A builder of blow moulding machines for drinks bottles needs a double-acting air cylinder with one rod. It drives the housing that pushes a thin stretch rod into a hot preform. A hard landing or an uneven start shows in the bottle's wall, so the fitter must be able to soften the landing at each end, with a small screwdriver and without the adjuster coming out under pressure.

The machine's guides carry the side loads, and an outside valve switches the air. The air is dry and carries no oil, and any lubricant must be food grade. Cleaning water splashes the cylinder. Only one side can be reached, so air connections and adjusters belong there. The builder needs 1,200 a year with this stroke. Longer strokes will follow and should reuse most parts.

| Need | Target or limit |
|---|---|
| Push at 5.5 bar, before friction | at least 950 N |
| Stroke | 100 ± 1 mm |
| Working pressure | up to 10 bar |
| Surroundings | -29 to +82 °C |
| Braking distance at each end | at least 15 mm |
| Air passage in each end, whole stroke | at least that of a 6 mm bore |
| Body behind the bracket | within 80 x 80 x 260 mm |
| Mass | at most 3 kg |
| Life before new seals | 5 million double strokes |
| Factory cost | at most €110 |

| Fixed by the machine | Size |
|---|---|
| Bracket | 32 H8 centring bore; holes for M8 studs on a 49 mm square, studs 20 to 25 mm proud |
| Rod eye | M16 x 1.5; rod tip about 70 mm ahead of the bracket face when retracted |
| Air connections | G1/4, one for each end |

The designer's answer:

## What the push and the pressure ask

At 5.5 bar (0.55 MPa), 950 N needs 1,727 mm², a 46.9 mm bore. The next common size is 50 mm: 1,963 mm² x 0.55 = 1,080 N. At 10 bar the piston pushes with 1,963 N, or 491 N for each of four studs. The guides take the side loads, so the cylinder's bearings only keep its own parts in line.

## Main choices

| Question | Chosen | Alternative, and why it loses |
|---|---|---|
| Bore | 50 mm | 40 mm gives only 691 N; 63 mm uses 59% more air |
| Holding the ends | four tie rods inside the tube's corners | ends screwed into the tube stop at any angle, so the ports don't line up; outside tie rods stand in the cleaning water |
| Soft landing | trapped air and a needle valve | a plain rubber stop can't be adjusted; a 20 mm shock absorber beside the 68.5 mm body breaks the 80 mm limit |
| Tube gasket, stop and cushion cage | one moulded seal | separate parts need more grooves and more assembly, against the cost aim |
| End blocks | aluminium | steel adds about 1.8 kg (350 cm³ x 5.1 g/cm³) and breaks the 3 kg limit |

## Fitting 100 mm of stroke into the tube

The piston is 26 mm long and each stop reaches 5 mm into the tube, so the tube is 26 + 100 + 10 = 136 mm. With a 64 mm head and a 34 mm cap, the body is 234 mm long. The tube's four sides are closed: dovetail slots would have no use in this cylinder, and would thin the wall at the lead-in from 2.8 to 1.9 mm.

The rod is 20 mm, so the seal can pass over its M16 end. A flanged bush in the head and a split wear ring on the piston guide it. The ring stands 0.45 mm proud of the piston, which keeps metal off the bore. Under it lies a groove of food-grade grease, because the air brings no oil.

## Braking on trapped air

A 25 mm spigot on each face of the piston enters a 24.7 mm O-ring about 17 mm before the end. The trapped air presses the ring against the block and closes the free way out. The air must then pass through windows in the moulded seal, a 2.5 mm hole and the gap round the needle. The needle's 2 mm of travel takes four turns. Its collar then meets the retainer, so it can't leave.

On the return, supply air lifts the O-ring, which floats 1 mm in its cage and so acts as the check valve. Four windows and four channels spread the air over the piston.

The metal land behind the ring is close to the spigot, so that the ring isn't pushed into the gap. With 0.25 mm a side it would pass only 20 mm², a 5 mm bore, while the spigot is in the land. A 6 mm bore has 28 mm², so the land is bored to 25.8 mm: 0.785 x (25.8² - 25²) = 32 mm². That makes the gap 0.4 mm a side, and whether the ring stands that is to be tested first, above 13 bar: the trapped air has only 1,473 mm² to brake a 10 bar push on 1,963 mm² (10 x 1,963 / 1,473).

## Clamping a soft gasket between hard faces

The seal's rim and beads are 2.5 mm high when free. The tie rods squeeze them to 2 mm, and then the tube seats on metal, so the gasket isn't crushed further. The rim is 0.3 mm tight in the block, and the seal's plug is 0.3 mm tight in the bore. The seal therefore centres the tube.

M8 tie rods at 9 Nm carry about 5.6 kN each (9 / (0.2 x 0.008)). Aluminium grows more than steel. With about 27% of the difference taken up by the aluminium, I estimate 10 kN at 82 °C and 2.2 kN at -29 °C. Air at 10 bar pulls with about 0.5 kN on each rod, so the air alone can't open the joint in the cold if 9 Nm gives the full 5.6 kN. Tightening by torque scatters by about a quarter, and a quarter less leaves only 0.8 kN for the air, the braking peak and the gasket's own push. That isn't shown to be enough: all three and the real preload must be measured before release.

An M8 hexagon nut needs a socket of about 19 mm, which leaves 1.5 mm of wall at the cap's side. A 12 mm slotted sleeve nut in a 13 mm hole leaves 4.5 mm.

## Mounting on the bracket

A disc with a boss centres the head in the bracket and holds in the rod seal. Each stud is screwed down on a ball in the point of its hole. That jams it and sets it 22 mm proud.

## Pieces and how they are made

| Piece | Material | Process, and what it asks |
|---|---|---|
| Head, cap | 6061-T6 | sawn from one extruded bar, milled, anodised; one outside section for both |
| Tube | 6063-T6 | extruded, bored, hard anodised, polished; bored 0.03 mm large for the coating |
| Locator | 6061-T6 | turned, drilled, anodised |
| Rod | C45 | turned, flats milled, ground, hard chromed; thread reliefs and room for chrome |
| Piston | 6061-T6 | turned, socket broached; plain grooves |
| Wear ring | acetal | turned from tube and slit; 1,200 a year don't repay a mould |
| Impact seal | TPU | injection moulded; draft and no undercuts |
| Cushion needle | stainless 303 | turned; cone and O-ring groove in one chucking |
| Needle retainer | brass | turned, hexagon milled |
| Tie rod | C45 | drawn wire, rolled threads, zinc plated |
| Tie rod nut | 11SMnPb30 | turned, tapped, slotted, zinc plated |

Lip seals, O-rings, bush, studs, balls, locator screws and rod nut are bought.

A longer stroke changes only the tube, rod and tie rods. That is why the tie rods are cut from wire: long cap screws come in fixed lengths.

## Order of assembly

1. Hold the piston by its hexagon socket and screw in the rod with thread lock, at 40 Nm. Add grease, wear ring and lip seals.
2. Build the two needle cartridges, and lock a nut on each tie rod to make four bolts.
3. Press the bush into the head. Add rod seal, locator and screws.
4. Lay a cushion O-ring on each block and press in the impact seals. Push on the tube.
5. Slide in piston and rod with a sleeve over the thread, then add the cap.
6. Tighten the tie bolts crosswise on a flat plate, so that the ports line up.
7. Fit needle cartridges, balls, studs and rod nut. Test for leaks and preset the needles.

## Check against the brief

| Target | Verdict |
|---|---|
| Push 950 N | met: 1,080 N |
| Stroke 100 ± 1 mm | 100 mm by the sizes; how far the soft stops give under load is to be tested |
| 10 bar | to be tested; hoop stress is 9 MPa where the tube's lead-in leaves 2.8 mm of wall beside the tie rods |
| -29 to +82 °C | to be tested, above all the tie rods' preload in the cold and how much the gasket sets when hot |
| Braking distance 15 mm | met: about 17 mm at each end; the braking itself is to be tested |
| Adjusters | met: small screwdriver slot, held captive by the collar |
| 6 mm air passage | met for the entering air: 32 mm² at the narrowest, in the first 15 mm of each stroke, against 28 mm²; whether the O-ring stands the gap this takes is to be tested; in the last 17 mm the leaving air is throttled on purpose |
| One-sided access | met: both ports and both needles |
| Dry air, food-grade lubricant | grease is food grade; its life on dry air is to be tested |
| Cleaning water | to be tested: water can stand in the four nut holes and the needle pockets; the nut holes need plugs or drains, and the pockets drain grooves, which aren't in the model yet |
| Body 80 x 80 x 260 mm | met: 68.75 x 68.5 x 234 mm with the needles fully open |
| Mass 3 kg | met: 2.55 kg |
| 5 million double strokes | to be tested |
| Bracket, rod eye, ports | met: studs 22 mm proud on a 49 mm square, 31.94 mm boss, M16 x 1.5, tip 69 mm ahead, G1/4 |
| Longer strokes | met: three kinds of piece change |
| €110 | not costed; the shared bar, the three-in-one seal and the turned wear ring serve it, but prices for 1,200 a year must be obtained and added up before release |

Weak spots:

- **Tie rods when hot:** 10 kN on 36.6 mm² is 273 MPa. That suits drawn C45 (yield 565 MPa), but is more than half the yield of annealed stock.
- **Seats under the nuts:** the same 10 kN on 49.5 mm² presses the cap with 202 MPa, against a yield of 276 MPa. This is the price of the small nut, and a quarter more preload makes it about 230 MPa. It stays open: if the seats settle in hot and cold cycles, the joint loses preload, and the 9 mm rod holes in the cap must be made closer to widen the seats.
- **Holding position:** missed. Only air and seal friction hold the rod. If the cylinder stands upright, the housing can drop on a fitter's hand when the air is off, so an upright machine must not run until its housing has a lock that holds without air. To be worked out with the builder: whether the machine is upright, what the housing weighs and where on its guides a lock can grip. The model has no lock.

design.py (build123d, millimetres) builds the pieces and their assembly, and ends with product, the parts list, where each made piece names the folder of its shop programs. Its other words: bodies: what moves as one, the first standing still; joins: how the copies of a body hold; joints: a tree, each at 0 in the pose drawn; holds_by: the pair that keeps a setting, or hand, or load; flexible: thin and springy; stops: copies that meet at the end of a range; order: each copy with the way it comes from, and how far; show: about six seconds of the product at work; stands: false if it is held, hung or bolted down; mounted: what a wall, door or bench holds; comes_out: pulls right out; part_of: the larger machine; yearly: how many are made in a year; spec: the ratings, loads, sizes and flows of such a product; tolerances: datums, sizes and fits that matter, by piece.

FILE: design.py
"""Pneumatic stretch rod cylinder: 50 bore, 100 stroke, double acting, with an adjustable cushion at each end."""
import math

from build123d import *


BORE, STROKE, BAR = 50, 100, 10
EDGE = 0.5  # edge break
POINT = 140  # drill point angle

# Extruded section of head and cap
BLOCK, BLOCK_CORNER = 68.5, 5.8
PANEL_W, PANEL_DEPTH = 41, 0.5  # sunk field between the corner strips
FLUTE_W, FLUTE_DEPTH = 3.6, 0.4  # along each corner, on the tube too
HEAD_L, CAP_L = 64, 34
TOP = BLOCK / 2 - PANEL_DEPTH  # port face above the axis

# Tube
TUBE, TUBE_CORNER, TUBE_L = 63.5, 5, 136
VALLEY_X, VALLEY_Y, VALLEY_R = 13.5, 24.5, 3.5  # 90 degree vee beside each lobe
RIB_TOP, RIB_R = 31, 0.9
RAW_BORE = BORE + 0.03  # the hard anodising closes it to 50 H8
LEAD, LEAD_ANGLE = 0.6, 30  # lead-in for the lip seals

# Tie rods, M8, and their sleeve nuts
# Each nut is thread-locked on its rod, whose end lies at the slot's floor; the pair goes in as a bolt.
# A 2 x 12 bit, centred by the nut's seat, tightens it to 9 Nm: 5.6 kN, of which 2.2 kN stay at -29 C.
M8, M8_PITCH, M8_DRILL, M8_CLEAR = 8, 1.25, 6.8, 9
TIE_SQUARE, TIE_SHANK, TIE_THREAD, TIE_IN = 46.5, 7.14, 20, 16
TIE_TAP, TIE_DRILL = 19, 22
SLEEVE_D, SLEEVE_L, SLEEVE_SLOT_W, SLEEVE_SLOT_DEPTH = 12, 16, 2.1, 4
SLEEVE_SEAT_D, SLEEVE_SEAT_DEPTH = 13, 17
TIE_L = TIE_IN + TUBE_L + CAP_L - SLEEVE_SEAT_DEPTH + SLEEVE_L - SLEEVE_SLOT_DEPTH

# Mounting studs, ISO 4026 M8 x 40, on the square of the blow moulder's bracket (not the 46.5 of ISO 15552)
STUD_SQUARE, STUD_L, STUD_OUT, STUD_KEY = 49, 40, 22, 4
BALL_D, STUD_TAP = 6, 20.5
BALL_AT = STUD_L - STUD_OUT + BALL_D / 2
STUD_APEX = BALL_AT + BALL_D / 2 / math.sin(math.radians(POINT / 2))  # the ball lies in the drill's point

# Locator and its screws, ISO 10642 M4 x 12
LOCATOR_D, BOSS_D, BOSS_H, BOSS_EDGE, LOCATOR_BORE = 56, 32, 6.2, 0.8, 21  # the boss enters the bracket's 32 H8 bore
LOCATOR_T, LOCATOR_SEAT = 3.8, 4  # the disc lies just under the mounting face
LOCATOR_PLAY, WIPER_ROOM_D, WIPER_ROOM_L = 0.06, 25, 3.5
SCREW_SPAN, M4, M4_HEAD, M4_CLEAR, M4_SINK, SCREW_KEY = 44.5, 4, 8.96, 4.5, 9.1, 2.5
SCREW_L, M4_PITCH, M4_DRILL, SCREW_TAP, SCREW_DRILL = 12, 0.7, 3.3, 9.5, 12

# Rod seal 20 x 32 and ISO 3547 flanged bush 20 x 23 x 21.5
GLAND_D, GLAND_L, ROD_SEAL_H, WIPER_H = 32, 9.5, 7, 3
BUSH_D, BUSH_L, BUSH_WALL, BUSH_FLANGE_D = 23, 21.5, 1.5, 30

# Rod; its end is M16 x 1.5 for an ISO 8139 rod eye
ROD, ROD_PLAY, ROD_OUT = 20, 0.06, 69  # the play leaves room for the chrome
END_D, END_L, FINE, END_RELIEF_D, RELIEF_L = 16, 35, 1.5, 13.7, 3  # the thread ends in a relief
NECK_D, NECK_L, STEP_L, FLATS, FLATS_L = 19, 10, 1.5, 16, 8  # the neck clears the seal's lips, and a 17 degree ramp spreads them
NUT_AF, NUT_T, NUT_AT = 24, 8, 12.5  # jam nut for the rod eye (ISO 8675, the fine-pitch ISO 4035), and its distance from the tip
TAIL_D, TAIL_L, TAIL_RELIEF_D, PILOT_L = 14, 22, 11.7, 6  # M14 x 1.5 into the piston, 40 Nm and thread lock

# Piston
PISTON_D, PISTON_L = 49, 26
SPIGOT_D, SPIGOT_L, NOSE_L, NOSE = 25, 25, 3, 0.8
GROOVE_D, GROOVE_W, GROOVE_AT, PISTON_SEAL_H = 42, 3.5, 8.25, 3.25  # for lip seals 50 x 42
WEAR_D, WEAR_T, WEAR_W, WEAR_GAP, WEAR_SEAT_W = 49.9, 1.5, 8, 2.5, 8.2
GREASE_D, GREASE_W = 41, 3  # filled for life; it feeds the bore through the wear ring's gap
TAIL_DRILL_D, TAIL_TAP, TAIL_DRILL = 12.5, 31, 35
SOCKET_AF, SOCKET_L, SOCKET_DRILL, SOCKET_MOUTH = 12.1, 12, 18, 14.5  # a 12 mm key holds the piston while the rod is tightened

# Impact seal: bumper, tube gasket and cage of the cushion O-ring
RECESS_D, RECESS_DEPTH = 54, 2
TIGHT = 0.3  # rim in the recess and plug in the bore: the seal centres the tube without play
RIM_D, PLUG_D, RIM_T, DRAFT = RECESS_D + TIGHT, RAW_BORE + TIGHT, 1, 1
BEAD_D, BEAD_W, BEAD_H, BEAD_FLANK = 52.8, 1.2, 1.3, 75  # the air presses it into the joint
BACK_BEAD_W, BACK_BEAD_H = 1, 0.2  # under it, on the recess's floor; the tube squeezes the two from 2.5 to 2
BUMPER = (TUBE_L - PISTON_L - STROKE) / 2  # how far it reaches into the tube
IMPACT_H, IMPACT_BORE, CHANNEL_W, CHANNEL_DEPTH = RECESS_DEPTH + BUMPER, 26.5, 4.5, 1
CUSHION_RING, CUSHION_CORD, CAGE_D, CAGE_DEPTH = 24.7, 3.5, 32.8, 4.5  # the ring, JIS B 2401 P25, floats between the ribs, as a check valve
GALLERY_D, CAGE_RIBS, CAGE_RIB_W, CAGE_RIB_H = 41, 8, 2, 3.5  # the ribs end short of the block: its cushion hole is open at any angle
WINDOW_AT, WINDOW_L, WINDOW_W, WINDOW_R = 18, 4, 6, 1  # pass the air both ways, so that it doesn't lift the seal

# Ports, ISO 228 G1/4
PORT_X, PORT_Z, PORT_D, PORT_PITCH = -6, -15.5, 13.16, 1.337
PORT_DRILL_D, PORT_TAP, PORT_DRILL = 11.8, 13, 29.5
WELL_D, HEAD_WELL, CAP_WELL = 25.8, 30, 26  # take the spigots, and leave the air of a 6 mm bore round them
LAND_L, AIRWAY_D, AIRWAY_L = 2, 27.5, 18  # a close land backs the cushion O-ring; behind it the air has room

# Cushion needle, M4 x 0.5, in its retainer, M8 x 0.75
NEEDLE_X, NEEDLE_Z, POCKET_D, POCKET_DEPTH = 9, -8, 10, 4.5
RETAINER_AF, RETAINER_HEX_H, FLANGE_D, FLANGE_T = 6, 2.5, 9.8, 1  # a 6 mm socket fits the pocket
RETAINER_L, RETAINER_PITCH, RETAINER_DRILL_D, RETAINER_TAP = 10, 0.75, 7.2, 15.7
RETAINER_NECK_D, RETAINER_NECK_L, NECK_SEAT_D, NECK_LEAD = 7, 2, 8.5, 0.3  # room of the retainer's O-ring
BARREL_D, BARREL_L, BARREL_LEAD = 5, 8, 0.3  # in the retainer, where the needle's O-ring runs
SEAT_D, SEAT_Y, SEAT_DRILL, BLEED_D, BLEED_Y = 3, 13.5, 26, 2.5, 16.5
NEEDLE_L, NEEDLE_EDGE, NEEDLE_SLOT_W, NEEDLE_SLOT_DEPTH = 19, 0.3, 0.7, 1.2  # for a 0.6 x 3.5 blade
BLADE_ROOM_D, BLADE_ROOM_L = 4.2, 1.5  # in the retainer: the blade follows the needle until it is shut
NEEDLE_PITCH, NEEDLE_TRAVEL, NEEDLE_LIFT, CONE, TIP_L = 0.5, 2, 1, 15, 1.5
COLLAR_D, COLLAR_FROM, STEM_NECK_D, STEM_NECK_L = 4.9, 3.5, 3.3, 1.1
SMALL_CORD, RING_AT, RING_GROOVE_D, RING_GROOVE_W = 1, 10, 3.5, 1.4
CHAMBER_DEPTH = TOP - SEAT_Y - (RETAINER_DRILL_D - SEAT_D) / 2 / math.tan(math.radians(POINT / 2))  # the drill's point makes the seat
COLLAR_TO = TOP - POCKET_DEPTH - RETAINER_L + BARREL_L - SEAT_Y - NEEDLE_TRAVEL  # meets the barrel's end when fully open

BLEED_ANGLE = math.degrees(math.atan2(BLEED_Y, NEEDLE_X))
ROD_L = ROD_OUT + HEAD_L + BUMPER + STROKE - SPIGOT_L + PILOT_L + TAIL_L
UP = (Align.CENTER, Align.CENTER, Align.MIN)
DOWN = (Align.CENTER, Align.CENTER, Align.MAX)


def tan(degrees):
    return math.tan(math.radians(degrees))


def point_l(d):
    return d / 2 / tan(POINT / 2)


def square(side):
    return [(x * side / 2, y * side / 2) for x, y in ((1, 1), (-1, 1), (-1, -1), (1, -1))]


def rims(part, z):
    """The circular edges at height z, smallest first."""
    return part.edges().filter_by(GeomType.CIRCLE).filter_by_position(Axis.Z, z - 0.01, z + 0.01).sort_by(SortBy.RADIUS)


def drilled(d, depth):
    """Cuts a blind hole with its point at the current locations."""
    Cylinder(d / 2, depth, align=DOWN, mode=Mode.SUBTRACT)
    with Locations((0, 0, -depth)):
        Cone(0, d / 2, point_l(d), align=DOWN, mode=Mode.SUBTRACT)


def tapped(d, depth, drill_d, drill_depth):
    drilled(drill_d, drill_depth)
    Cylinder(d / 2, depth, align=DOWN, mode=Mode.SUBTRACT)


def lead_in(d, size):
    """Bevels the mouth of a bore that a seal enters, at the current locations."""
    Cone(d / 2, d / 2 + size, size / tan(LEAD_ANGLE), align=DOWN, mode=Mode.SUBTRACT)


def fluted_square(side, corner):
    with BuildSketch() as section:
        Rectangle(side, side)
        chamfer(section.vertices(), corner)
        with PolarLocations((side - corner) / math.sqrt(2), 4, start_angle=45):
            Trapezoid(FLUTE_W + 2 * FLUTE_DEPTH, 2 * FLUTE_DEPTH, 45, rotation=90, mode=Mode.SUBTRACT)
    return section.sketch


def block_section():
    with BuildSketch() as section:
        add(fluted_square(BLOCK, BLOCK_CORNER))
        with PolarLocations(BLOCK / 2, 4):
            Trapezoid(PANEL_W + PANEL_DEPTH, 2 * PANEL_DEPTH, 60, rotation=90, mode=Mode.SUBTRACT)
    return section.sketch


def tube_section():
    """The outside of the tube: four lobes, and between each two a flat rib."""
    clear = TUBE / 2 + 1
    rib, valley = (VALLEY_X - RIB_TOP + VALLEY_Y, RIB_TOP), (VALLEY_X, VALLEY_Y)
    with BuildSketch() as hollow:
        Polygon((0, RIB_TOP), rib, valley, (VALLEY_X + clear - VALLEY_Y, clear), (0, clear), align=None)
        for corner, radius in ((rib, RIB_R), (valley, VALLEY_R)):
            fillet(hollow.vertices().sort_by_distance(corner)[0], radius)
        mirror(about=Plane.YZ)
    with BuildSketch() as section:
        add(fluted_square(TUBE, TUBE_CORNER))
        with PolarLocations(0, 4):
            add(hollow.sketch, mode=Mode.SUBTRACT)
    return section.sketch


def make_tube():
    with BuildPart() as tube:
        with BuildSketch():
            add(tube_section())
            Circle(RAW_BORE / 2, mode=Mode.SUBTRACT)
            with Locations(square(TIE_SQUARE)):
                Circle(M8_CLEAR / 2, mode=Mode.SUBTRACT)
        extrude(amount=TUBE_L)
        with Locations(Plane.YX, Plane.XY.offset(TUBE_L)):
            lead_in(RAW_BORE, LEAD)
    return tube.part


def end_block(length, well):
    """What head and cap share. The face toward the tube is z = 0, and the port face is +y."""
    with BuildPart() as block:
        extrude(block_section(), amount=length, dir=(0, 0, -1))
        Cylinder(RECESS_D / 2, RECESS_DEPTH, align=DOWN, mode=Mode.SUBTRACT)
        Cylinder(WELL_D / 2, well, align=DOWN, mode=Mode.SUBTRACT)
        with Locations((0, 0, -RECESS_DEPTH - LAND_L)):
            Cylinder(AIRWAY_D / 2, AIRWAY_L, align=DOWN, mode=Mode.SUBTRACT)
        with Locations(Plane((PORT_X, TOP, PORT_Z), z_dir=(0, 1, 0))):
            tapped(PORT_D, PORT_TAP, PORT_DRILL_D, PORT_DRILL)
        with Locations(Plane((NEEDLE_X, TOP, NEEDLE_Z), z_dir=(0, 1, 0))):
            Cylinder(POCKET_D / 2, POCKET_DEPTH, align=DOWN, mode=Mode.SUBTRACT)
            tapped(M8, RETAINER_TAP, RETAINER_DRILL_D, CHAMBER_DEPTH)
            drilled(SEAT_D, SEAT_DRILL)
            with Locations((0, 0, -POCKET_DEPTH)):
                Cylinder(NECK_SEAT_D / 2, RETAINER_NECK_L, align=DOWN, mode=Mode.SUBTRACT)
                lead_in(NECK_SEAT_D, NECK_LEAD)
        with Locations((NEEDLE_X, BLEED_Y)):
            Cylinder(BLEED_D / 2, -NEEDLE_Z, align=DOWN, mode=Mode.SUBTRACT)
    return block.part


def make_head():
    with BuildPart() as head:
        add(end_block(HEAD_L, HEAD_WELL))
        with Locations(square(TIE_SQUARE)):
            tapped(M8, TIE_TAP, M8_DRILL, TIE_DRILL)
        with Locations(Plane.YX.offset(HEAD_L)):
            Cylinder(LOCATOR_D / 2, LOCATOR_SEAT, align=DOWN, mode=Mode.SUBTRACT)
            with Locations(square(STUD_SQUARE)):
                tapped(M8, STUD_TAP, M8_DRILL, STUD_APEX - point_l(M8_DRILL))
        with Locations(Plane.YX.offset(HEAD_L - LOCATOR_SEAT)):
            Cylinder(GLAND_D / 2, GLAND_L, align=DOWN, mode=Mode.SUBTRACT)
            lead_in(GLAND_D, LEAD)
            Hole(BUSH_D / 2)
            with Locations((0, 0, -GLAND_L)):
                Cone(BUSH_D / 2, BUSH_D / 2 + BUSH_WALL, BUSH_WALL, align=DOWN, mode=Mode.SUBTRACT)  # clears the bend of the flange
            with GridLocations(SCREW_SPAN, 0, 2, 1):
                tapped(M4, SCREW_TAP, M4_DRILL, SCREW_DRILL)
        chamfer(rims(head, -HEAD_L)[-1], EDGE)
    return head.part


def make_cap():
    with BuildPart() as cap:
        add(end_block(CAP_L, CAP_WELL))
        with Locations(Plane.YX.offset(CAP_L)), Locations(square(TIE_SQUARE)):
            CounterBoreHole(M8_CLEAR / 2, SLEEVE_SEAT_D / 2, SLEEVE_SEAT_DEPTH)
    return cap.part


def make_locator():
    with BuildPart() as locator:
        Cylinder((LOCATOR_D - LOCATOR_PLAY) / 2, LOCATOR_T, align=UP)
        Cylinder((BOSS_D - LOCATOR_PLAY) / 2, LOCATOR_T + BOSS_H, align=UP)
        chamfer(rims(locator, 0)[-1], EDGE)
        chamfer(rims(locator, LOCATOR_T + BOSS_H)[-1], BOSS_EDGE)
        Hole(LOCATOR_BORE / 2)
        Cylinder(WIPER_ROOM_D / 2, WIPER_ROOM_L, align=UP, mode=Mode.SUBTRACT)
        with Locations((0, 0, LOCATOR_T)), GridLocations(0, SCREW_SPAN, 1, 2):
            Hole(M4_CLEAR / 2)
            Cone(0, M4_SINK / 2, M4_SINK / 2, align=DOWN, mode=Mode.SUBTRACT)
    return locator.part


def make_rod():
    r, neck, shoulder = (ROD - ROD_PLAY) / 2, END_L + NECK_L, ROD_L - TAIL_L
    with BuildPart() as rod:
        with BuildSketch(Plane.XZ):
            Polygon((0, 0), (END_D / 2, 0), (END_D / 2, END_L), (NECK_D / 2, END_L), (NECK_D / 2, neck), (r, neck + STEP_L),
                    (r, shoulder), (TAIL_D / 2, shoulder), (TAIL_D / 2, ROD_L), (0, ROD_L), align=None)
            for root, z in ((END_RELIEF_D, END_L - RELIEF_L), (TAIL_RELIEF_D, shoulder)):
                with Locations((root / 2, z)):
                    Rectangle(ROD, RELIEF_L, align=Align.MIN, mode=Mode.SUBTRACT)
        revolve(axis=Axis.Z)
        chamfer(rims(rod, 0) + rims(rod, ROD_L), 2 * EDGE)
        chamfer(rims(rod, shoulder)[-1], EDGE)
        with BuildSketch(Plane.XZ):  # spanner flats, which run out at 45 degrees
            Polygon((FLATS / 2, END_L), (ROD / 2, END_L), (ROD / 2, END_L + FLATS_L + (ROD - FLATS) / 2), (FLATS / 2, END_L + FLATS_L), align=None)
            mirror(about=Plane.YZ)
        extrude(amount=ROD / 2, both=True, mode=Mode.SUBTRACT)
    return rod.part


def make_piston():
    end = PISTON_L / 2 + SPIGOT_L
    with BuildPart() as piston:
        with BuildSketch(Plane.XZ):
            Polygon((0, 0), (PISTON_D / 2, 0), (PISTON_D / 2, PISTON_L / 2 - EDGE), (PISTON_D / 2 - EDGE, PISTON_L / 2),
                    (SPIGOT_D / 2, PISTON_L / 2), (SPIGOT_D / 2, end - NOSE_L), (SPIGOT_D / 2 - NOSE, end), (0, end), align=None)
            mirror(about=Plane.XZ)
            for root, width, z in ((GROOVE_D, GROOVE_W, GROOVE_AT), (GROOVE_D, GROOVE_W, -GROOVE_AT),
                                   (WEAR_D - 2 * WEAR_T, WEAR_SEAT_W, 0), (GREASE_D, GREASE_W, 0)):
                with Locations((root / 2, z)):
                    Rectangle(PISTON_D, width, align=(Align.MIN, Align.CENTER), mode=Mode.SUBTRACT)
        revolve(axis=Axis.Z)
        with Locations(Plane.YX.offset(end)):
            tapped(TAIL_D, TAIL_TAP, TAIL_DRILL_D, TAIL_DRILL)
            Cylinder(ROD / 2, PILOT_L, align=DOWN, mode=Mode.SUBTRACT)
        chamfer(rims(piston, -end)[0], EDGE)
        with Locations((0, 0, end)):
            drilled(TAIL_DRILL_D, SOCKET_DRILL)
            Cone(0, SOCKET_MOUTH / 2, SOCKET_MOUTH / 2, align=DOWN, mode=Mode.SUBTRACT)
        with BuildSketch(Plane.XY.offset(end)):
            RegularPolygon(SOCKET_AF / 2, 6, major_radius=False)
        extrude(amount=-SOCKET_L, mode=Mode.SUBTRACT)
    return piston.part


def make_wear_ring():
    with BuildPart() as ring:
        Cylinder(WEAR_D / 2, WEAR_W)
        Hole(WEAR_D / 2 - WEAR_T)
        with Locations((WEAR_D / 2, 0)):
            Box(WEAR_D / 2, WEAR_GAP, WEAR_W, mode=Mode.SUBTRACT)
    return ring.part


def make_impact_seal():
    """The back, z = 0, lies in the block's recess; the piston lands on the four pads."""
    pad = IMPACT_H - CHANNEL_DEPTH
    with BuildPart() as seal:
        with BuildSketch(Plane.XZ):
            Polygon((GALLERY_D / 2, 0), (RIM_D / 2, 0), (RIM_D / 2, RIM_T), (PLUG_D / 2, RIM_T), (PLUG_D / 2 - (pad - RIM_T) * tan(DRAFT), pad),
                    (PLUG_D / 2 - CHANNEL_DEPTH, IMPACT_H), (IMPACT_BORE / 2 + EDGE, IMPACT_H), (IMPACT_BORE / 2, pad),
                    (IMPACT_BORE / 2, CAGE_DEPTH), (GALLERY_D / 2 - CAGE_DEPTH * tan(DRAFT), CAGE_DEPTH), align=None)
            with Locations((BEAD_D / 2, 0)):
                Trapezoid(BACK_BEAD_W, BACK_BEAD_H, 45, rotation=180, align=(Align.CENTER, Align.MIN))
            with Locations((BEAD_D / 2, RIM_T)):
                Trapezoid(BEAD_W, BEAD_H, BEAD_FLANK, align=(Align.CENTER, Align.MIN))
        revolve(axis=Axis.Z)
        with BuildSketch(Plane.XY.offset(CAGE_DEPTH)):  # ribs that centre the O-ring and stiffen the pads
            with PolarLocations(GALLERY_D / 2 - 1, CAGE_RIBS, start_angle=BLEED_ANGLE + 180 / CAGE_RIBS):
                SlotOverall(GALLERY_D - CAGE_D - 2, CAGE_RIB_W)
        extrude(amount=-CAGE_RIB_H, taper=DRAFT)
        with BuildSketch(Plane.XY.offset(IMPACT_H)):  # channels that spread the air over the piston
            with PolarLocations(0, 2, start_angle=BLEED_ANGLE, angular_range=180):
                Rectangle(RECESS_D, CHANNEL_W)
        extrude(amount=-CHANNEL_DEPTH, mode=Mode.SUBTRACT)
        with BuildSketch():  # a window in each channel
            with PolarLocations(WINDOW_AT, 4, start_angle=BLEED_ANGLE):
                RectangleRounded(WINDOW_L, WINDOW_W, WINDOW_R)
        extrude(amount=IMPACT_H, mode=Mode.SUBTRACT)
    return seal.part


def make_needle():
    """z = 0 is the circle of the cone that meets the seat."""
    with BuildPart() as needle:
        with BuildSketch(Plane.XZ):
            Polygon((0, -TIP_L), (SEAT_D / 2 - TIP_L * tan(CONE), -TIP_L), (M4 / 2, (M4 - SEAT_D) / 2 / tan(CONE)), (M4 / 2, COLLAR_FROM),
                    (COLLAR_D / 2, COLLAR_FROM), (COLLAR_D / 2, COLLAR_TO), (M4 / 2, COLLAR_TO), (M4 / 2, NEEDLE_L), (0, NEEDLE_L), align=None)
            for root, width, z in ((RING_GROOVE_D, RING_GROOVE_W, RING_AT), (STEM_NECK_D, STEM_NECK_L, COLLAR_TO + STEM_NECK_L / 2)):
                with Locations((root / 2, z)):
                    Rectangle(COLLAR_D, width, align=(Align.MIN, Align.CENTER), mode=Mode.SUBTRACT)
        revolve(axis=Axis.Z)
        chamfer([rims(needle, NEEDLE_L)[-1], rims(needle, COLLAR_FROM)[-1]], NEEDLE_EDGE)
        with Locations((0, 0, NEEDLE_L)):
            Box(M4, NEEDLE_SLOT_W, NEEDLE_SLOT_DEPTH, align=DOWN, mode=Mode.SUBTRACT)
    return needle.part

def make_retainer():
    """z = 0 is the underside of the flange."""
    with BuildPart() as retainer:
        with BuildSketch(Plane.XZ):
            Polygon((0, -RETAINER_L), (M8 / 2, -RETAINER_L), (M8 / 2, -RETAINER_NECK_L), (RETAINER_NECK_D / 2, -RETAINER_NECK_L),
                    (RETAINER_NECK_D / 2, 0), (FLANGE_D / 2, 0), (FLANGE_D / 2, FLANGE_T), (0, FLANGE_T), align=None)
        revolve(axis=Axis.Z)
        chamfer(rims(retainer, -RETAINER_L), EDGE)
        with BuildSketch(Plane.XY.offset(FLANGE_T)):
            RegularPolygon(RETAINER_AF / 2, 6, major_radius=False)
        extrude(amount=RETAINER_HEX_H)
        with Locations((0, 0, FLANGE_T + RETAINER_HEX_H)):
            CounterBoreHole(M4 / 2, BLADE_ROOM_D / 2, BLADE_ROOM_L)
        with Locations(Plane.YX.offset(RETAINER_L)):
            Cylinder(BARREL_D / 2, BARREL_L, align=DOWN, mode=Mode.SUBTRACT)
            lead_in(BARREL_D, BARREL_LEAD)
    return retainer.part

def make_tie_rod():
    with BuildPart() as rod:
        Cylinder(TIE_SHANK / 2, TIE_L, align=UP)
        with Locations((0, 0, 0), (0, 0, TIE_L - TIE_THREAD)):  # rolled threads stand above the shank
            Cylinder(M8 / 2, TIE_THREAD, align=UP)
        chamfer(rims(rod, 0) + rims(rod, TIE_L), EDGE)
    return rod.part


def make_sleeve_nut():
    with BuildPart() as nut:
        Cylinder(SLEEVE_D / 2, SLEEVE_L, align=UP)
        chamfer(rims(nut, SLEEVE_L), EDGE)
        Hole(M8 / 2)
        with Locations((0, 0, SLEEVE_L)):
            Box(SLEEVE_D, SLEEVE_SLOT_W, SLEEVE_SLOT_DEPTH, align=DOWN, mode=Mode.SUBTRACT)
    return nut.part


# Bought parts


def u_cup(inner, outer, height):
    """Section of a lip seal as moulded: the heel on z = 0, the lips toward +z."""
    a, b, w = inner / 2, outer / 2, (outer - inner) / 2
    return [(a + 0.1 * w, 0), (b - 0.1 * w, 0), (b - 0.1 * w, 0.4 * height), (b + 0.07 * w, 0.85 * height), (b - 0.2 * w, height),
            (a + 0.5 * w, 0.5 * height), (a + 0.2 * w, height), (a - 0.07 * w, 0.85 * height), (a + 0.1 * w, 0.4 * height)]


def make_rod_seal():
    with BuildPart() as seal:
        with BuildSketch(Plane.XZ):
            Polygon(*u_cup(ROD, GLAND_D, ROD_SEAL_H), align=None)
            Polygon((ROD / 2 + 0.7, 0), (ROD / 2 - 0.3, -WIPER_H), (ROD / 2 + 0.5, -WIPER_H), (ROD / 2 + 2, 0), align=None)
        revolve(axis=Axis.Z)
    return seal.part


def make_piston_seal():
    with BuildPart() as seal:
        with BuildSketch(Plane.XZ):
            Polygon(*u_cup(GROOVE_D, BORE, PISTON_SEAL_H), align=None)
        revolve(axis=Axis.Z)
    return seal.part


def make_bush():
    # Rolled from strip: its butt seam and the bend under its flange are left out
    with BuildPart() as bush:
        Cylinder(BUSH_D / 2, BUSH_L - BUSH_WALL, align=DOWN)
        chamfer(rims(bush, BUSH_WALL - BUSH_L), EDGE)
        Cylinder(BUSH_FLANGE_D / 2, BUSH_WALL, align=UP)
        Hole(ROD / 2)
        fillet(rims(bush, BUSH_WALL)[0], 0.9 * BUSH_WALL)
    return bush.part


def make_o_ring(bore, cord):
    with BuildPart() as ring:
        Torus((bore + cord) / 2, cord / 2)
    return ring.part


def make_ball():
    with BuildPart() as ball:
        Sphere(BALL_D / 2)
    return ball.part


def make_stud():
    with BuildPart() as stud:
        Cylinder(M8 / 2, STUD_L, align=DOWN)
        chamfer(stud.edges().filter_by(GeomType.CIRCLE), 0.6)
        with BuildSketch():
            RegularPolygon(STUD_KEY / 2, 6, major_radius=False)
        extrude(amount=-5, mode=Mode.SUBTRACT)
        Cone(STUD_KEY / 2, 2.6, 0.4, align=DOWN, mode=Mode.SUBTRACT)
    return stud.part


def make_screw():
    with BuildPart() as screw:
        Cone(M4 / 2, M4_HEAD / 2, (M4_HEAD - M4) / 2, align=DOWN)
        Cylinder(M4 / 2, SCREW_L, align=DOWN)
        chamfer(rims(screw, -SCREW_L), 0.4)
        with BuildSketch():
            RegularPolygon(SCREW_KEY / 2, 6, major_radius=False)
        extrude(amount=-1.8, mode=Mode.SUBTRACT)
    return screw.part


def make_rod_nut():
    face = (NUT_AF - EDGE) / 2
    with BuildPart() as nut:
        with BuildSketch():
            RegularPolygon(NUT_AF / 2, 6, major_radius=False, rotation=30)
        extrude(amount=NUT_T)
        with BuildSketch(Plane.XZ):  # chamfered corners
            Polygon((END_D / 2, 0), (face, 0), (face + NUT_T / 2, NUT_T / 2), (face, NUT_T), (END_D / 2, NUT_T), align=None)
        revolve(axis=Axis.Z, mode=Mode.INTERSECT)
    return nut.part


# Places: along the axis from the head's front face, with the rod fully in
FRONT = Location(Plane((0, 0, BLOCK / 2), x_dir=(0, 1, 0), z_dir=(1, 0, 0)))
FLIP = Rot(0, 180, 0)
HEAD, CAP = FRONT * Pos(Z=HEAD_L), FRONT * Pos(Z=HEAD_L + TUBE_L) * FLIP
PISTON = FRONT * Pos(Z=HEAD_L + BUMPER + STROKE + PISTON_L / 2)
SEATS = [end * Pos(NEEDLE_X, SEAT_Y, NEEDLE_Z) * Rot(-90, 0, 0) for end in (HEAD, CAP)]
PORTS = [end * Pos(PORT_X, TOP - 2, PORT_Z) for end in (HEAD, CAP)]

if __name__ == "__main__":
    impact_seal, needle, retainer, piston_seal = make_impact_seal(), make_needle(), make_retainer(), make_piston_seal()
    tie_rod, sleeve_nut, stud, ball, screw = make_tie_rod(), make_sleeve_nut(), make_stud(), make_ball(), make_screw()
    cushion_ring = make_o_ring(CUSHION_RING, CUSHION_CORD)
    needle_ring, retainer_ring = make_o_ring(RING_GROOVE_D, SMALL_CORD), make_o_ring(RETAINER_NECK_D, SMALL_CORD)
    assembly = Compound(children=[
        HEAD * make_head(),  # Head-1
        HEAD * make_tube(),  # Tube-1
        CAP * make_cap(),  # Cap-1
        FRONT * Pos(Z=LOCATOR_SEAT) * FLIP * make_locator(),  # Locator-1
        *[FRONT * Pos(0, y * SCREW_SPAN / 2, LOCATOR_SEAT - LOCATOR_T + (M4_SINK - M4_HEAD) / 2) * FLIP * screw for y in (1, -1)],  # Locator screw
        FRONT * Pos(Z=LOCATOR_SEAT) * make_rod_seal(),  # Rod seal-1
        FRONT * Pos(Z=LOCATOR_SEAT + GLAND_L) * FLIP * make_bush(),  # Rod bearing-1
        *[end * Pos(Z=-RECESS_DEPTH) * impact_seal for end in (HEAD, CAP)],  # Impact seal
        *[end * Pos(Z=CUSHION_CORD / 2 - RECESS_DEPTH) * cushion_ring for end in (HEAD, CAP)],  # Cushion O-ring
        *[seat * Pos(Z=TOP - POCKET_DEPTH - SEAT_Y) * retainer for seat in SEATS],  # Needle retainer
        *[seat * Pos(Z=TOP - POCKET_DEPTH - SEAT_Y - RETAINER_NECK_L / 2) * retainer_ring for seat in SEATS],  # Retainer O-ring
        *[seat * Pos(Z=NEEDLE_LIFT) * needle for seat in SEATS],  # Cushion needle
        *[seat * Pos(Z=NEEDLE_LIFT + RING_AT) * needle_ring for seat in SEATS],  # Needle O-ring
        *[HEAD * Pos(x, y, -TIE_IN) * tie_rod for x, y in square(TIE_SQUARE)],  # Tie rod
        *[CAP * Pos(-x, y, SLEEVE_SEAT_DEPTH - CAP_L) * FLIP * sleeve_nut for x, y in square(TIE_SQUARE)],  # Tie rod nut
        *[FRONT * Pos(x, y, BALL_AT) * ball for x, y in square(STUD_SQUARE)],  # Ball
        *[FRONT * Pos(x, y, -STUD_OUT) * FLIP * stud for x, y in square(STUD_SQUARE)],  # Stud
        FRONT * Pos(Z=-ROD_OUT) * make_rod(),  # Rod-1
        FRONT * Pos(Z=NUT_AT - ROD_OUT) * make_rod_nut(),  # Rod nut-1
        PISTON * make_piston(),  # Piston-1
        PISTON * make_wear_ring(),  # Wear ring-1
        *[PISTON * side * Pos(Z=GROOVE_AT - GROOVE_W / 2) * piston_seal for side in (FLIP, Pos())],  # Piston seal
    ])


def copies(name, count):
    return [f"{name}-{n + 1}" for n in range(count)]


def thread(male, d, pitch, start, end):
    return {"male": male, "d": d, "pitch": pitch, "from": start, "to": end}


FORE, AFT, ABOVE, BELOW = [-1, 0, 0], [1, 0, 0], [0, 0, 1], [0, 0, -1]
PUSH = round(BAR / 10 * math.pi * BORE**2 / 4)  # newtons
SHUT, OPEN = -360 * NEEDLE_LIFT / NEEDLE_PITCH, 360 * (NEEDLE_TRAVEL - NEEDLE_LIFT) / NEEDLE_PITCH
NUT_OFF, NUT_HOME = -360 * (NUT_AT + NUT_T) / FINE, 360 * (END_L - NUT_AT - NUT_T) / FINE
NEEDLES = {1: ("head needle", "Head-1"), 2: ("cap needle", "Cap-1")}
TIE_BOLTS = (1, 3, 2, 4)
BLOCK_THREADS = [thread(False, M8, RETAINER_PITCH, [NEEDLE_X, TOP - POCKET_DEPTH - RETAINER_NECK_L, NEEDLE_Z], [NEEDLE_X, TOP - RETAINER_TAP, NEEDLE_Z]),
                 thread(False, PORT_D, PORT_PITCH, [PORT_X, TOP, PORT_Z], [PORT_X, TOP - PORT_TAP, PORT_Z])]
BLOCK_FITS = [{"at": [RECESS_D / 2, 0, -RECESS_DEPTH / 2], "size": "H9"},
              {"at": [0, -GALLERY_D / 2, -RECESS_DEPTH], "place": 0.03, "ra": 0.8},
              {"at": [WELL_D / 2, 0, -RECESS_DEPTH - LAND_L / 2], "size": "H9", "position": 0.05}]
BLOCK_DATUMS = [[0, -RIB_TOP, 0], BLOCK_FITS[0]["at"], [0, TOP, NEEDLE_Z]]  # tube seat, seal recess, port face

product = {
    "name": "Pneumatic stretch rod cylinder, 50 bore x 100 stroke",
    "yearly": 1200,
    "part_of": "blow moulding machine",
    "stands": False,
    "mounted": ["Head-1", *copies("Stud", 4)],
    "pieces": {
        "Head": {"folder": "head", "material": "aluminium 6061-T6", "finish": "anodised aluminium",
                 "threads": [*BLOCK_THREADS, *[thread(False, M8, M8_PITCH, [x, y, 0], [x, y, -TIE_TAP]) for x, y in square(TIE_SQUARE)]]},
        "Tube": {"folder": "tube", "material": "aluminium 6063-T6", "finish": "anodised aluminium"},
        "Cap": {"folder": "cap", "material": "aluminium 6061-T6", "finish": "anodised aluminium", "threads": BLOCK_THREADS},
        "Locator": {"folder": "locator", "material": "aluminium 6061-T6", "finish": "anodised aluminium"},
        "Rod": {"folder": "rod", "material": "steel C45", "finish": "chrome",
                "threads": [thread(True, END_D, FINE, [0, 0, 0], [0, 0, END_L]), thread(True, TAIL_D, FINE, [0, 0, ROD_L - TAIL_L], [0, 0, ROD_L])]},
        "Piston": {"folder": "piston", "material": "aluminium 6061-T6", "finish": "aluminium",
                   "threads": [thread(False, TAIL_D, FINE, [0, 0, PILOT_L - PISTON_L / 2 - SPIGOT_L], [0, 0, TAIL_TAP - PISTON_L / 2 - SPIGOT_L])]},
        "Wear ring": {"folder": "wear_ring", "material": "acetal (POM)", "finish": "black plastic", "flexible": True},
        "Impact seal": {"folder": "impact_seal", "material": "TPU", "finish": "#d9a441 plastic"},
        "Cushion needle": {"folder": "needle", "material": "stainless steel 303", "finish": "stainless steel",
                           "threads": [thread(True, M4, NEEDLE_PITCH, [0, 0, COLLAR_TO], [0, 0, NEEDLE_L])]},
        "Needle retainer": {"folder": "retainer", "material": "brass C360", "finish": "brass",
                            "threads": [thread(True, M8, RETAINER_PITCH, [0, 0, -RETAINER_L], [0, 0, 0]),
                                        thread(False, M4, NEEDLE_PITCH, [0, 0, BARREL_L - RETAINER_L], [0, 0, FLANGE_T + RETAINER_HEX_H - BLADE_ROOM_L])]},
        "Tie rod": {"folder": "tie_rod", "material": "steel C45", "finish": "zinc steel",
                    "threads": [thread(True, M8, M8_PITCH, [0, 0, z], [0, 0, z + TIE_THREAD]) for z in (0, TIE_L - TIE_THREAD)]},
        "Tie rod nut": {"folder": "sleeve_nut", "material": "free-cutting steel 11SMnPb30", "finish": "zinc steel",
                        "threads": [thread(False, M8, M8_PITCH, [0, 0, 0], [0, 0, SLEEVE_L])]},
        "Rod seal": {"bought": "pneumatic rod lip seal with wiper 20 x 32 x 10, polyurethane, 16 bar", "material": "polyurethane rubber", "finish": "blue rubber", "grams": 3},
        "Piston seal": {"bought": "pneumatic piston lip seal 50 x 42 x 3.25, NBR u-cup, 16 bar", "material": "rubber NBR", "finish": "black rubber", "grams": 2},
        "Rod bearing": {"bought": "flanged composite bush 20 x 23 x 21.5, flange 30", "material": "mild steel strip with sintered bronze and PTFE lining",
                        "finish": "tin-plated steel", "grams": 19.6},
        "Cushion O-ring": {"bought": f"ORING {CUSHION_RING}x{CUSHION_CORD}", "material": "rubber NBR"},
        "Needle O-ring": {"bought": f"ORING {RING_GROOVE_D}x{SMALL_CORD}", "material": "rubber NBR"},
        "Retainer O-ring": {"bought": f"ORING {RETAINER_NECK_D}x{SMALL_CORD}", "material": "rubber NBR"},
        "Locator screw": {"bought": f"ISO10642 M{M4}x{SCREW_L}"},
        "Stud": {"bought": f"ISO4026 M{M8}x{STUD_L}"},
        "Ball": {"bought": f"BALL {BALL_D}"},
        "Rod nut": {"bought": f"ISO4035 M{END_D}x{FINE}"},
    },
    "bodies": {
        "barrel": ["Head-1", "Tube-1", "Cap-1"],
        "rod": ["Rod-1", "Piston-1", "Wear ring-1", *copies("Piston seal", 2)],
        "rod nut": ["Rod nut-1"],
        **{name: [f"Cushion needle-{n}", f"Needle O-ring-{n}"] for n, (name, _) in NEEDLES.items()},
    },
    "joins": [
        ["Rod bearing-1", "Head-1", "press"],
        *[[seal, "Tube-1", "press"] for seal in copies("Impact seal", 2)],  # these only centre; the tie rods hold each seal by its rim
        ["Impact seal-1", "Head-1", "press"],
        ["Impact seal-2", "Cap-1", "press"],
    ],
    "joints": [
        # The round rod is also free to turn, until the machine's rod eye is pinned
        {"name": "stroke", "type": "slide", "on": "barrel", "moves": "rod", "at": FRONT.position, "axis": FORE, "range": [0, STROKE], "holds_by": "load"},
        {"name": "rod nut", "type": "screw", "on": "rod", "moves": "rod nut", "at": FRONT.position, "axis": AFT, "pitch": FINE,
         "range": [NUT_OFF, NUT_HOME], "comes_out": True},  # runs free until it is jammed against the machine's rod eye
        *[{"name": name, "type": "screw", "on": "barrel", "moves": name, "at": SEATS[n - 1].position, "axis": ABOVE, "pitch": NEEDLE_PITCH,
           "range": [SHUT, OPEN], "holds_by": [f"Needle O-ring-{n}", f"Needle retainer-{n}"]} for n, (name, _) in NEEDLES.items()],
    ],
    "stops": [
        {"joint": "stroke", "at": 0, "between": ["Piston-1", "Impact seal-2"]},
        {"joint": "stroke", "at": STROKE, "between": ["Piston-1", "Impact seal-1"]},
        {"joint": "rod nut", "at": NUT_HOME, "between": ["Rod nut-1", "Rod-1"]},
        *[{"joint": name, "at": SHUT, "between": [f"Cushion needle-{n}", block]} for n, (name, block) in NEEDLES.items()],
        *[{"joint": name, "at": OPEN, "between": [f"Cushion needle-{n}", f"Needle retainer-{n}"]} for n, (name, _) in NEEDLES.items()],
    ],
    "order": [
        {"group": "piston and rod", "steps": [
            {"put": ["Piston-1"]},
            {"put": ["Rod-1"], "from": FORE, "travel": 35},
            {"put": ["Wear ring-1"], "from": AFT, "travel": 50},
            {"put": ["Piston seal-1"], "from": FORE, "travel": 260},
            {"put": ["Piston seal-2"], "from": AFT, "travel": 40}]},
        *[{"group": f"{name} cartridge", "steps": [
            {"put": [f"Cushion needle-{n}"]},
            {"put": [f"Needle O-ring-{n}"], "from": BELOW, "travel": 15},
            {"put": [f"Needle retainer-{n}"], "from": ABOVE, "travel": 20},
            {"put": [f"Retainer O-ring-{n}"], "from": BELOW, "travel": 20}]} for n, (name, _) in NEEDLES.items()],
        *[{"group": f"tie bolt {n}", "steps": [{"put": [f"Tie rod-{n}"]}, {"put": [f"Tie rod nut-{n}"], "from": AFT, "travel": 20}]} for n in TIE_BOLTS],
        {"group": "cap", "steps": [
            {"put": ["Cap-1"]},
            {"put": ["Cushion O-ring-2"], "from": FORE, "travel": 20},
            {"put": ["Impact seal-2"], "from": FORE, "travel": 20}]},
        {"put": ["Head-1"]},
        {"put": ["Rod bearing-1"], "from": FORE, "travel": 40},
        {"put": ["Rod seal-1"], "from": FORE, "travel": 20},
        {"put": ["Locator-1"], "from": FORE, "travel": 20},
        {"put": copies("Locator screw", 2), "from": FORE, "travel": 20},
        {"put": ["Cushion O-ring-1"], "from": AFT, "travel": 20},
        {"put": ["Impact seal-1"], "from": AFT, "travel": 20},
        {"put": ["Tube-1"], "from": AFT, "travel": 20},
        {"put": ["@piston and rod"], "from": AFT, "travel": 280},
        {"put": ["@cap"], "from": AFT, "travel": 45},
        *[{"put": [f"@tie bolt {n}"], "from": AFT, "travel": 200} for n in TIE_BOLTS],  # tightened crosswise on a flat plate
        *[{"put": [f"@{name} cartridge"], "from": ABOVE, "travel": 30} for name, _ in NEEDLES.values()],
        {"put": copies("Ball", 4), "from": FORE, "travel": 30},
        {"put": copies("Stud", 4), "from": FORE, "travel": 25},
        {"put": ["Rod nut-1"], "from": FORE, "travel": 25},
    ],
    "spec": {
        "size": [ROD_OUT + HEAD_L + TUBE_L + CAP_L, BLOCK, BLOCK],
        "grams": 2550,
        "celsius": [-29, 82],
        "mates": [["Head-1", "G1/4"], ["Cap-1", "G1/4"], ["Rod-1", "M16x1.5"], ["Head-1", f"holes {STUD_SQUARE}"]],
        "loads": [{"in": "Tube-1", "bar": BAR}, {"joint": "stroke", "newtons": PUSH}],
        "work": [{"drive": "stroke", "by": "fluid", "out": "stroke", "travel": STROKE, "newtons": round(0.9 * PUSH), "rated": PUSH}],
        "flows": [
            *[{"of": "air", "bar": BAR, "in": port.position, "out": (end * Pos(0, BLEED_Y, 3 * BUMPER)).position, "open": {"stroke": STROKE / 2}, "bore": 6}
              for port, end in zip(PORTS, (HEAD, CAP))],
            *[{"of": "air", "bar": BAR, "in": (end * Pos(NEEDLE_X, BLEED_Y, BUMPER / 2)).position, "out": port.position,
               "open": {needle: OPEN, "stroke": at}, "shut": {needle: SHUT, "stroke": at}}
              for port, end, needle, at in zip(PORTS, (HEAD, CAP), ("head needle", "cap needle"), (STROKE, 0))]],
    },
    "tolerances": {  # before coating
        "Tube": {"features": [{"at": [RAW_BORE / 2, 0, TUBE_L / 2], "size": "H8", "ra": 0.4}]},
        "Rod": {"features": [{"at": [(ROD - ROD_PLAY) / 2, 0, ROD_L / 2], "size": "h7", "ra": 0.2}]},
        "Cap": {"datums": BLOCK_DATUMS, "features": BLOCK_FITS},
        "Head": {"datums": BLOCK_DATUMS,
                 "features": [*BLOCK_FITS, {"at": [BUSH_D / 2, 0, -HEAD_WELL - BUSH_L / 2], "size": "H7", "position": 0.04},
                              {"at": [GLAND_D / 2, 0, LOCATOR_SEAT + GLAND_L / 2 - HEAD_L], "size": "H10", "ra": 0.8},
                              {"at": [LOCATOR_D / 2, 0, LOCATOR_SEAT / 2 - HEAD_L], "size": "H9"}]},
        "Locator": {"features": [{"at": [(LOCATOR_D - LOCATOR_PLAY) / 2, 0, LOCATOR_T / 2], "size": "h8"},
                                 {"at": [(BOSS_D - LOCATOR_PLAY) / 2, 0, LOCATOR_T + BOSS_H / 2], "size": "h8"}]},
        "Piston": {"features": [{"at": [WEAR_D / 2 - WEAR_T, 0, GREASE_W], "size": "h8"},
                                {"at": [ROD / 2, 0, PILOT_L / 2 - PISTON_L / 2 - SPIGOT_L], "size": "H8"},
                                *[{"at": [GROOVE_D / 2, 0, way * GROOVE_AT], "size": "h9", "ra": 0.8} for way in (1, -1)],
                                *[{"at": [SPIGOT_D / 2, 0, way * (PISTON_L + SPIGOT_L) / 2], "size": "h9", "ra": 0.8} for way in (1, -1)]]},
        "Wear ring": {"features": [{"at": [-WEAR_D / 2, 0, 0], "size": "h9"}, {"at": [WEAR_T - WEAR_D / 2, 0, 0], "size": "H9"}]},
        "Impact seal": {"datums": [[BEAD_D / 2, 0, -BACK_BEAD_H]], "features": [{"at": [BEAD_D / 2, 0, RIM_T + BEAD_H], "place": 0.08}]},
        "Needle retainer": {"features": [{"at": [BARREL_D / 2, 0, BARREL_L / 2 - RETAINER_L], "size": "H9", "ra": 0.8}]},
    },
    "show": [
        {"move": {"stroke": STROKE}, "seconds": 1.2},
        {"move": {"stroke": 0}, "seconds": 1.2},
        {"move": {"head needle": -180, "cap needle": -180}, "seconds": 1},
        {"move": {"stroke": STROKE}, "seconds": 1.4},
        {"move": {"stroke": 0}, "seconds": 1.4},
    ],
}
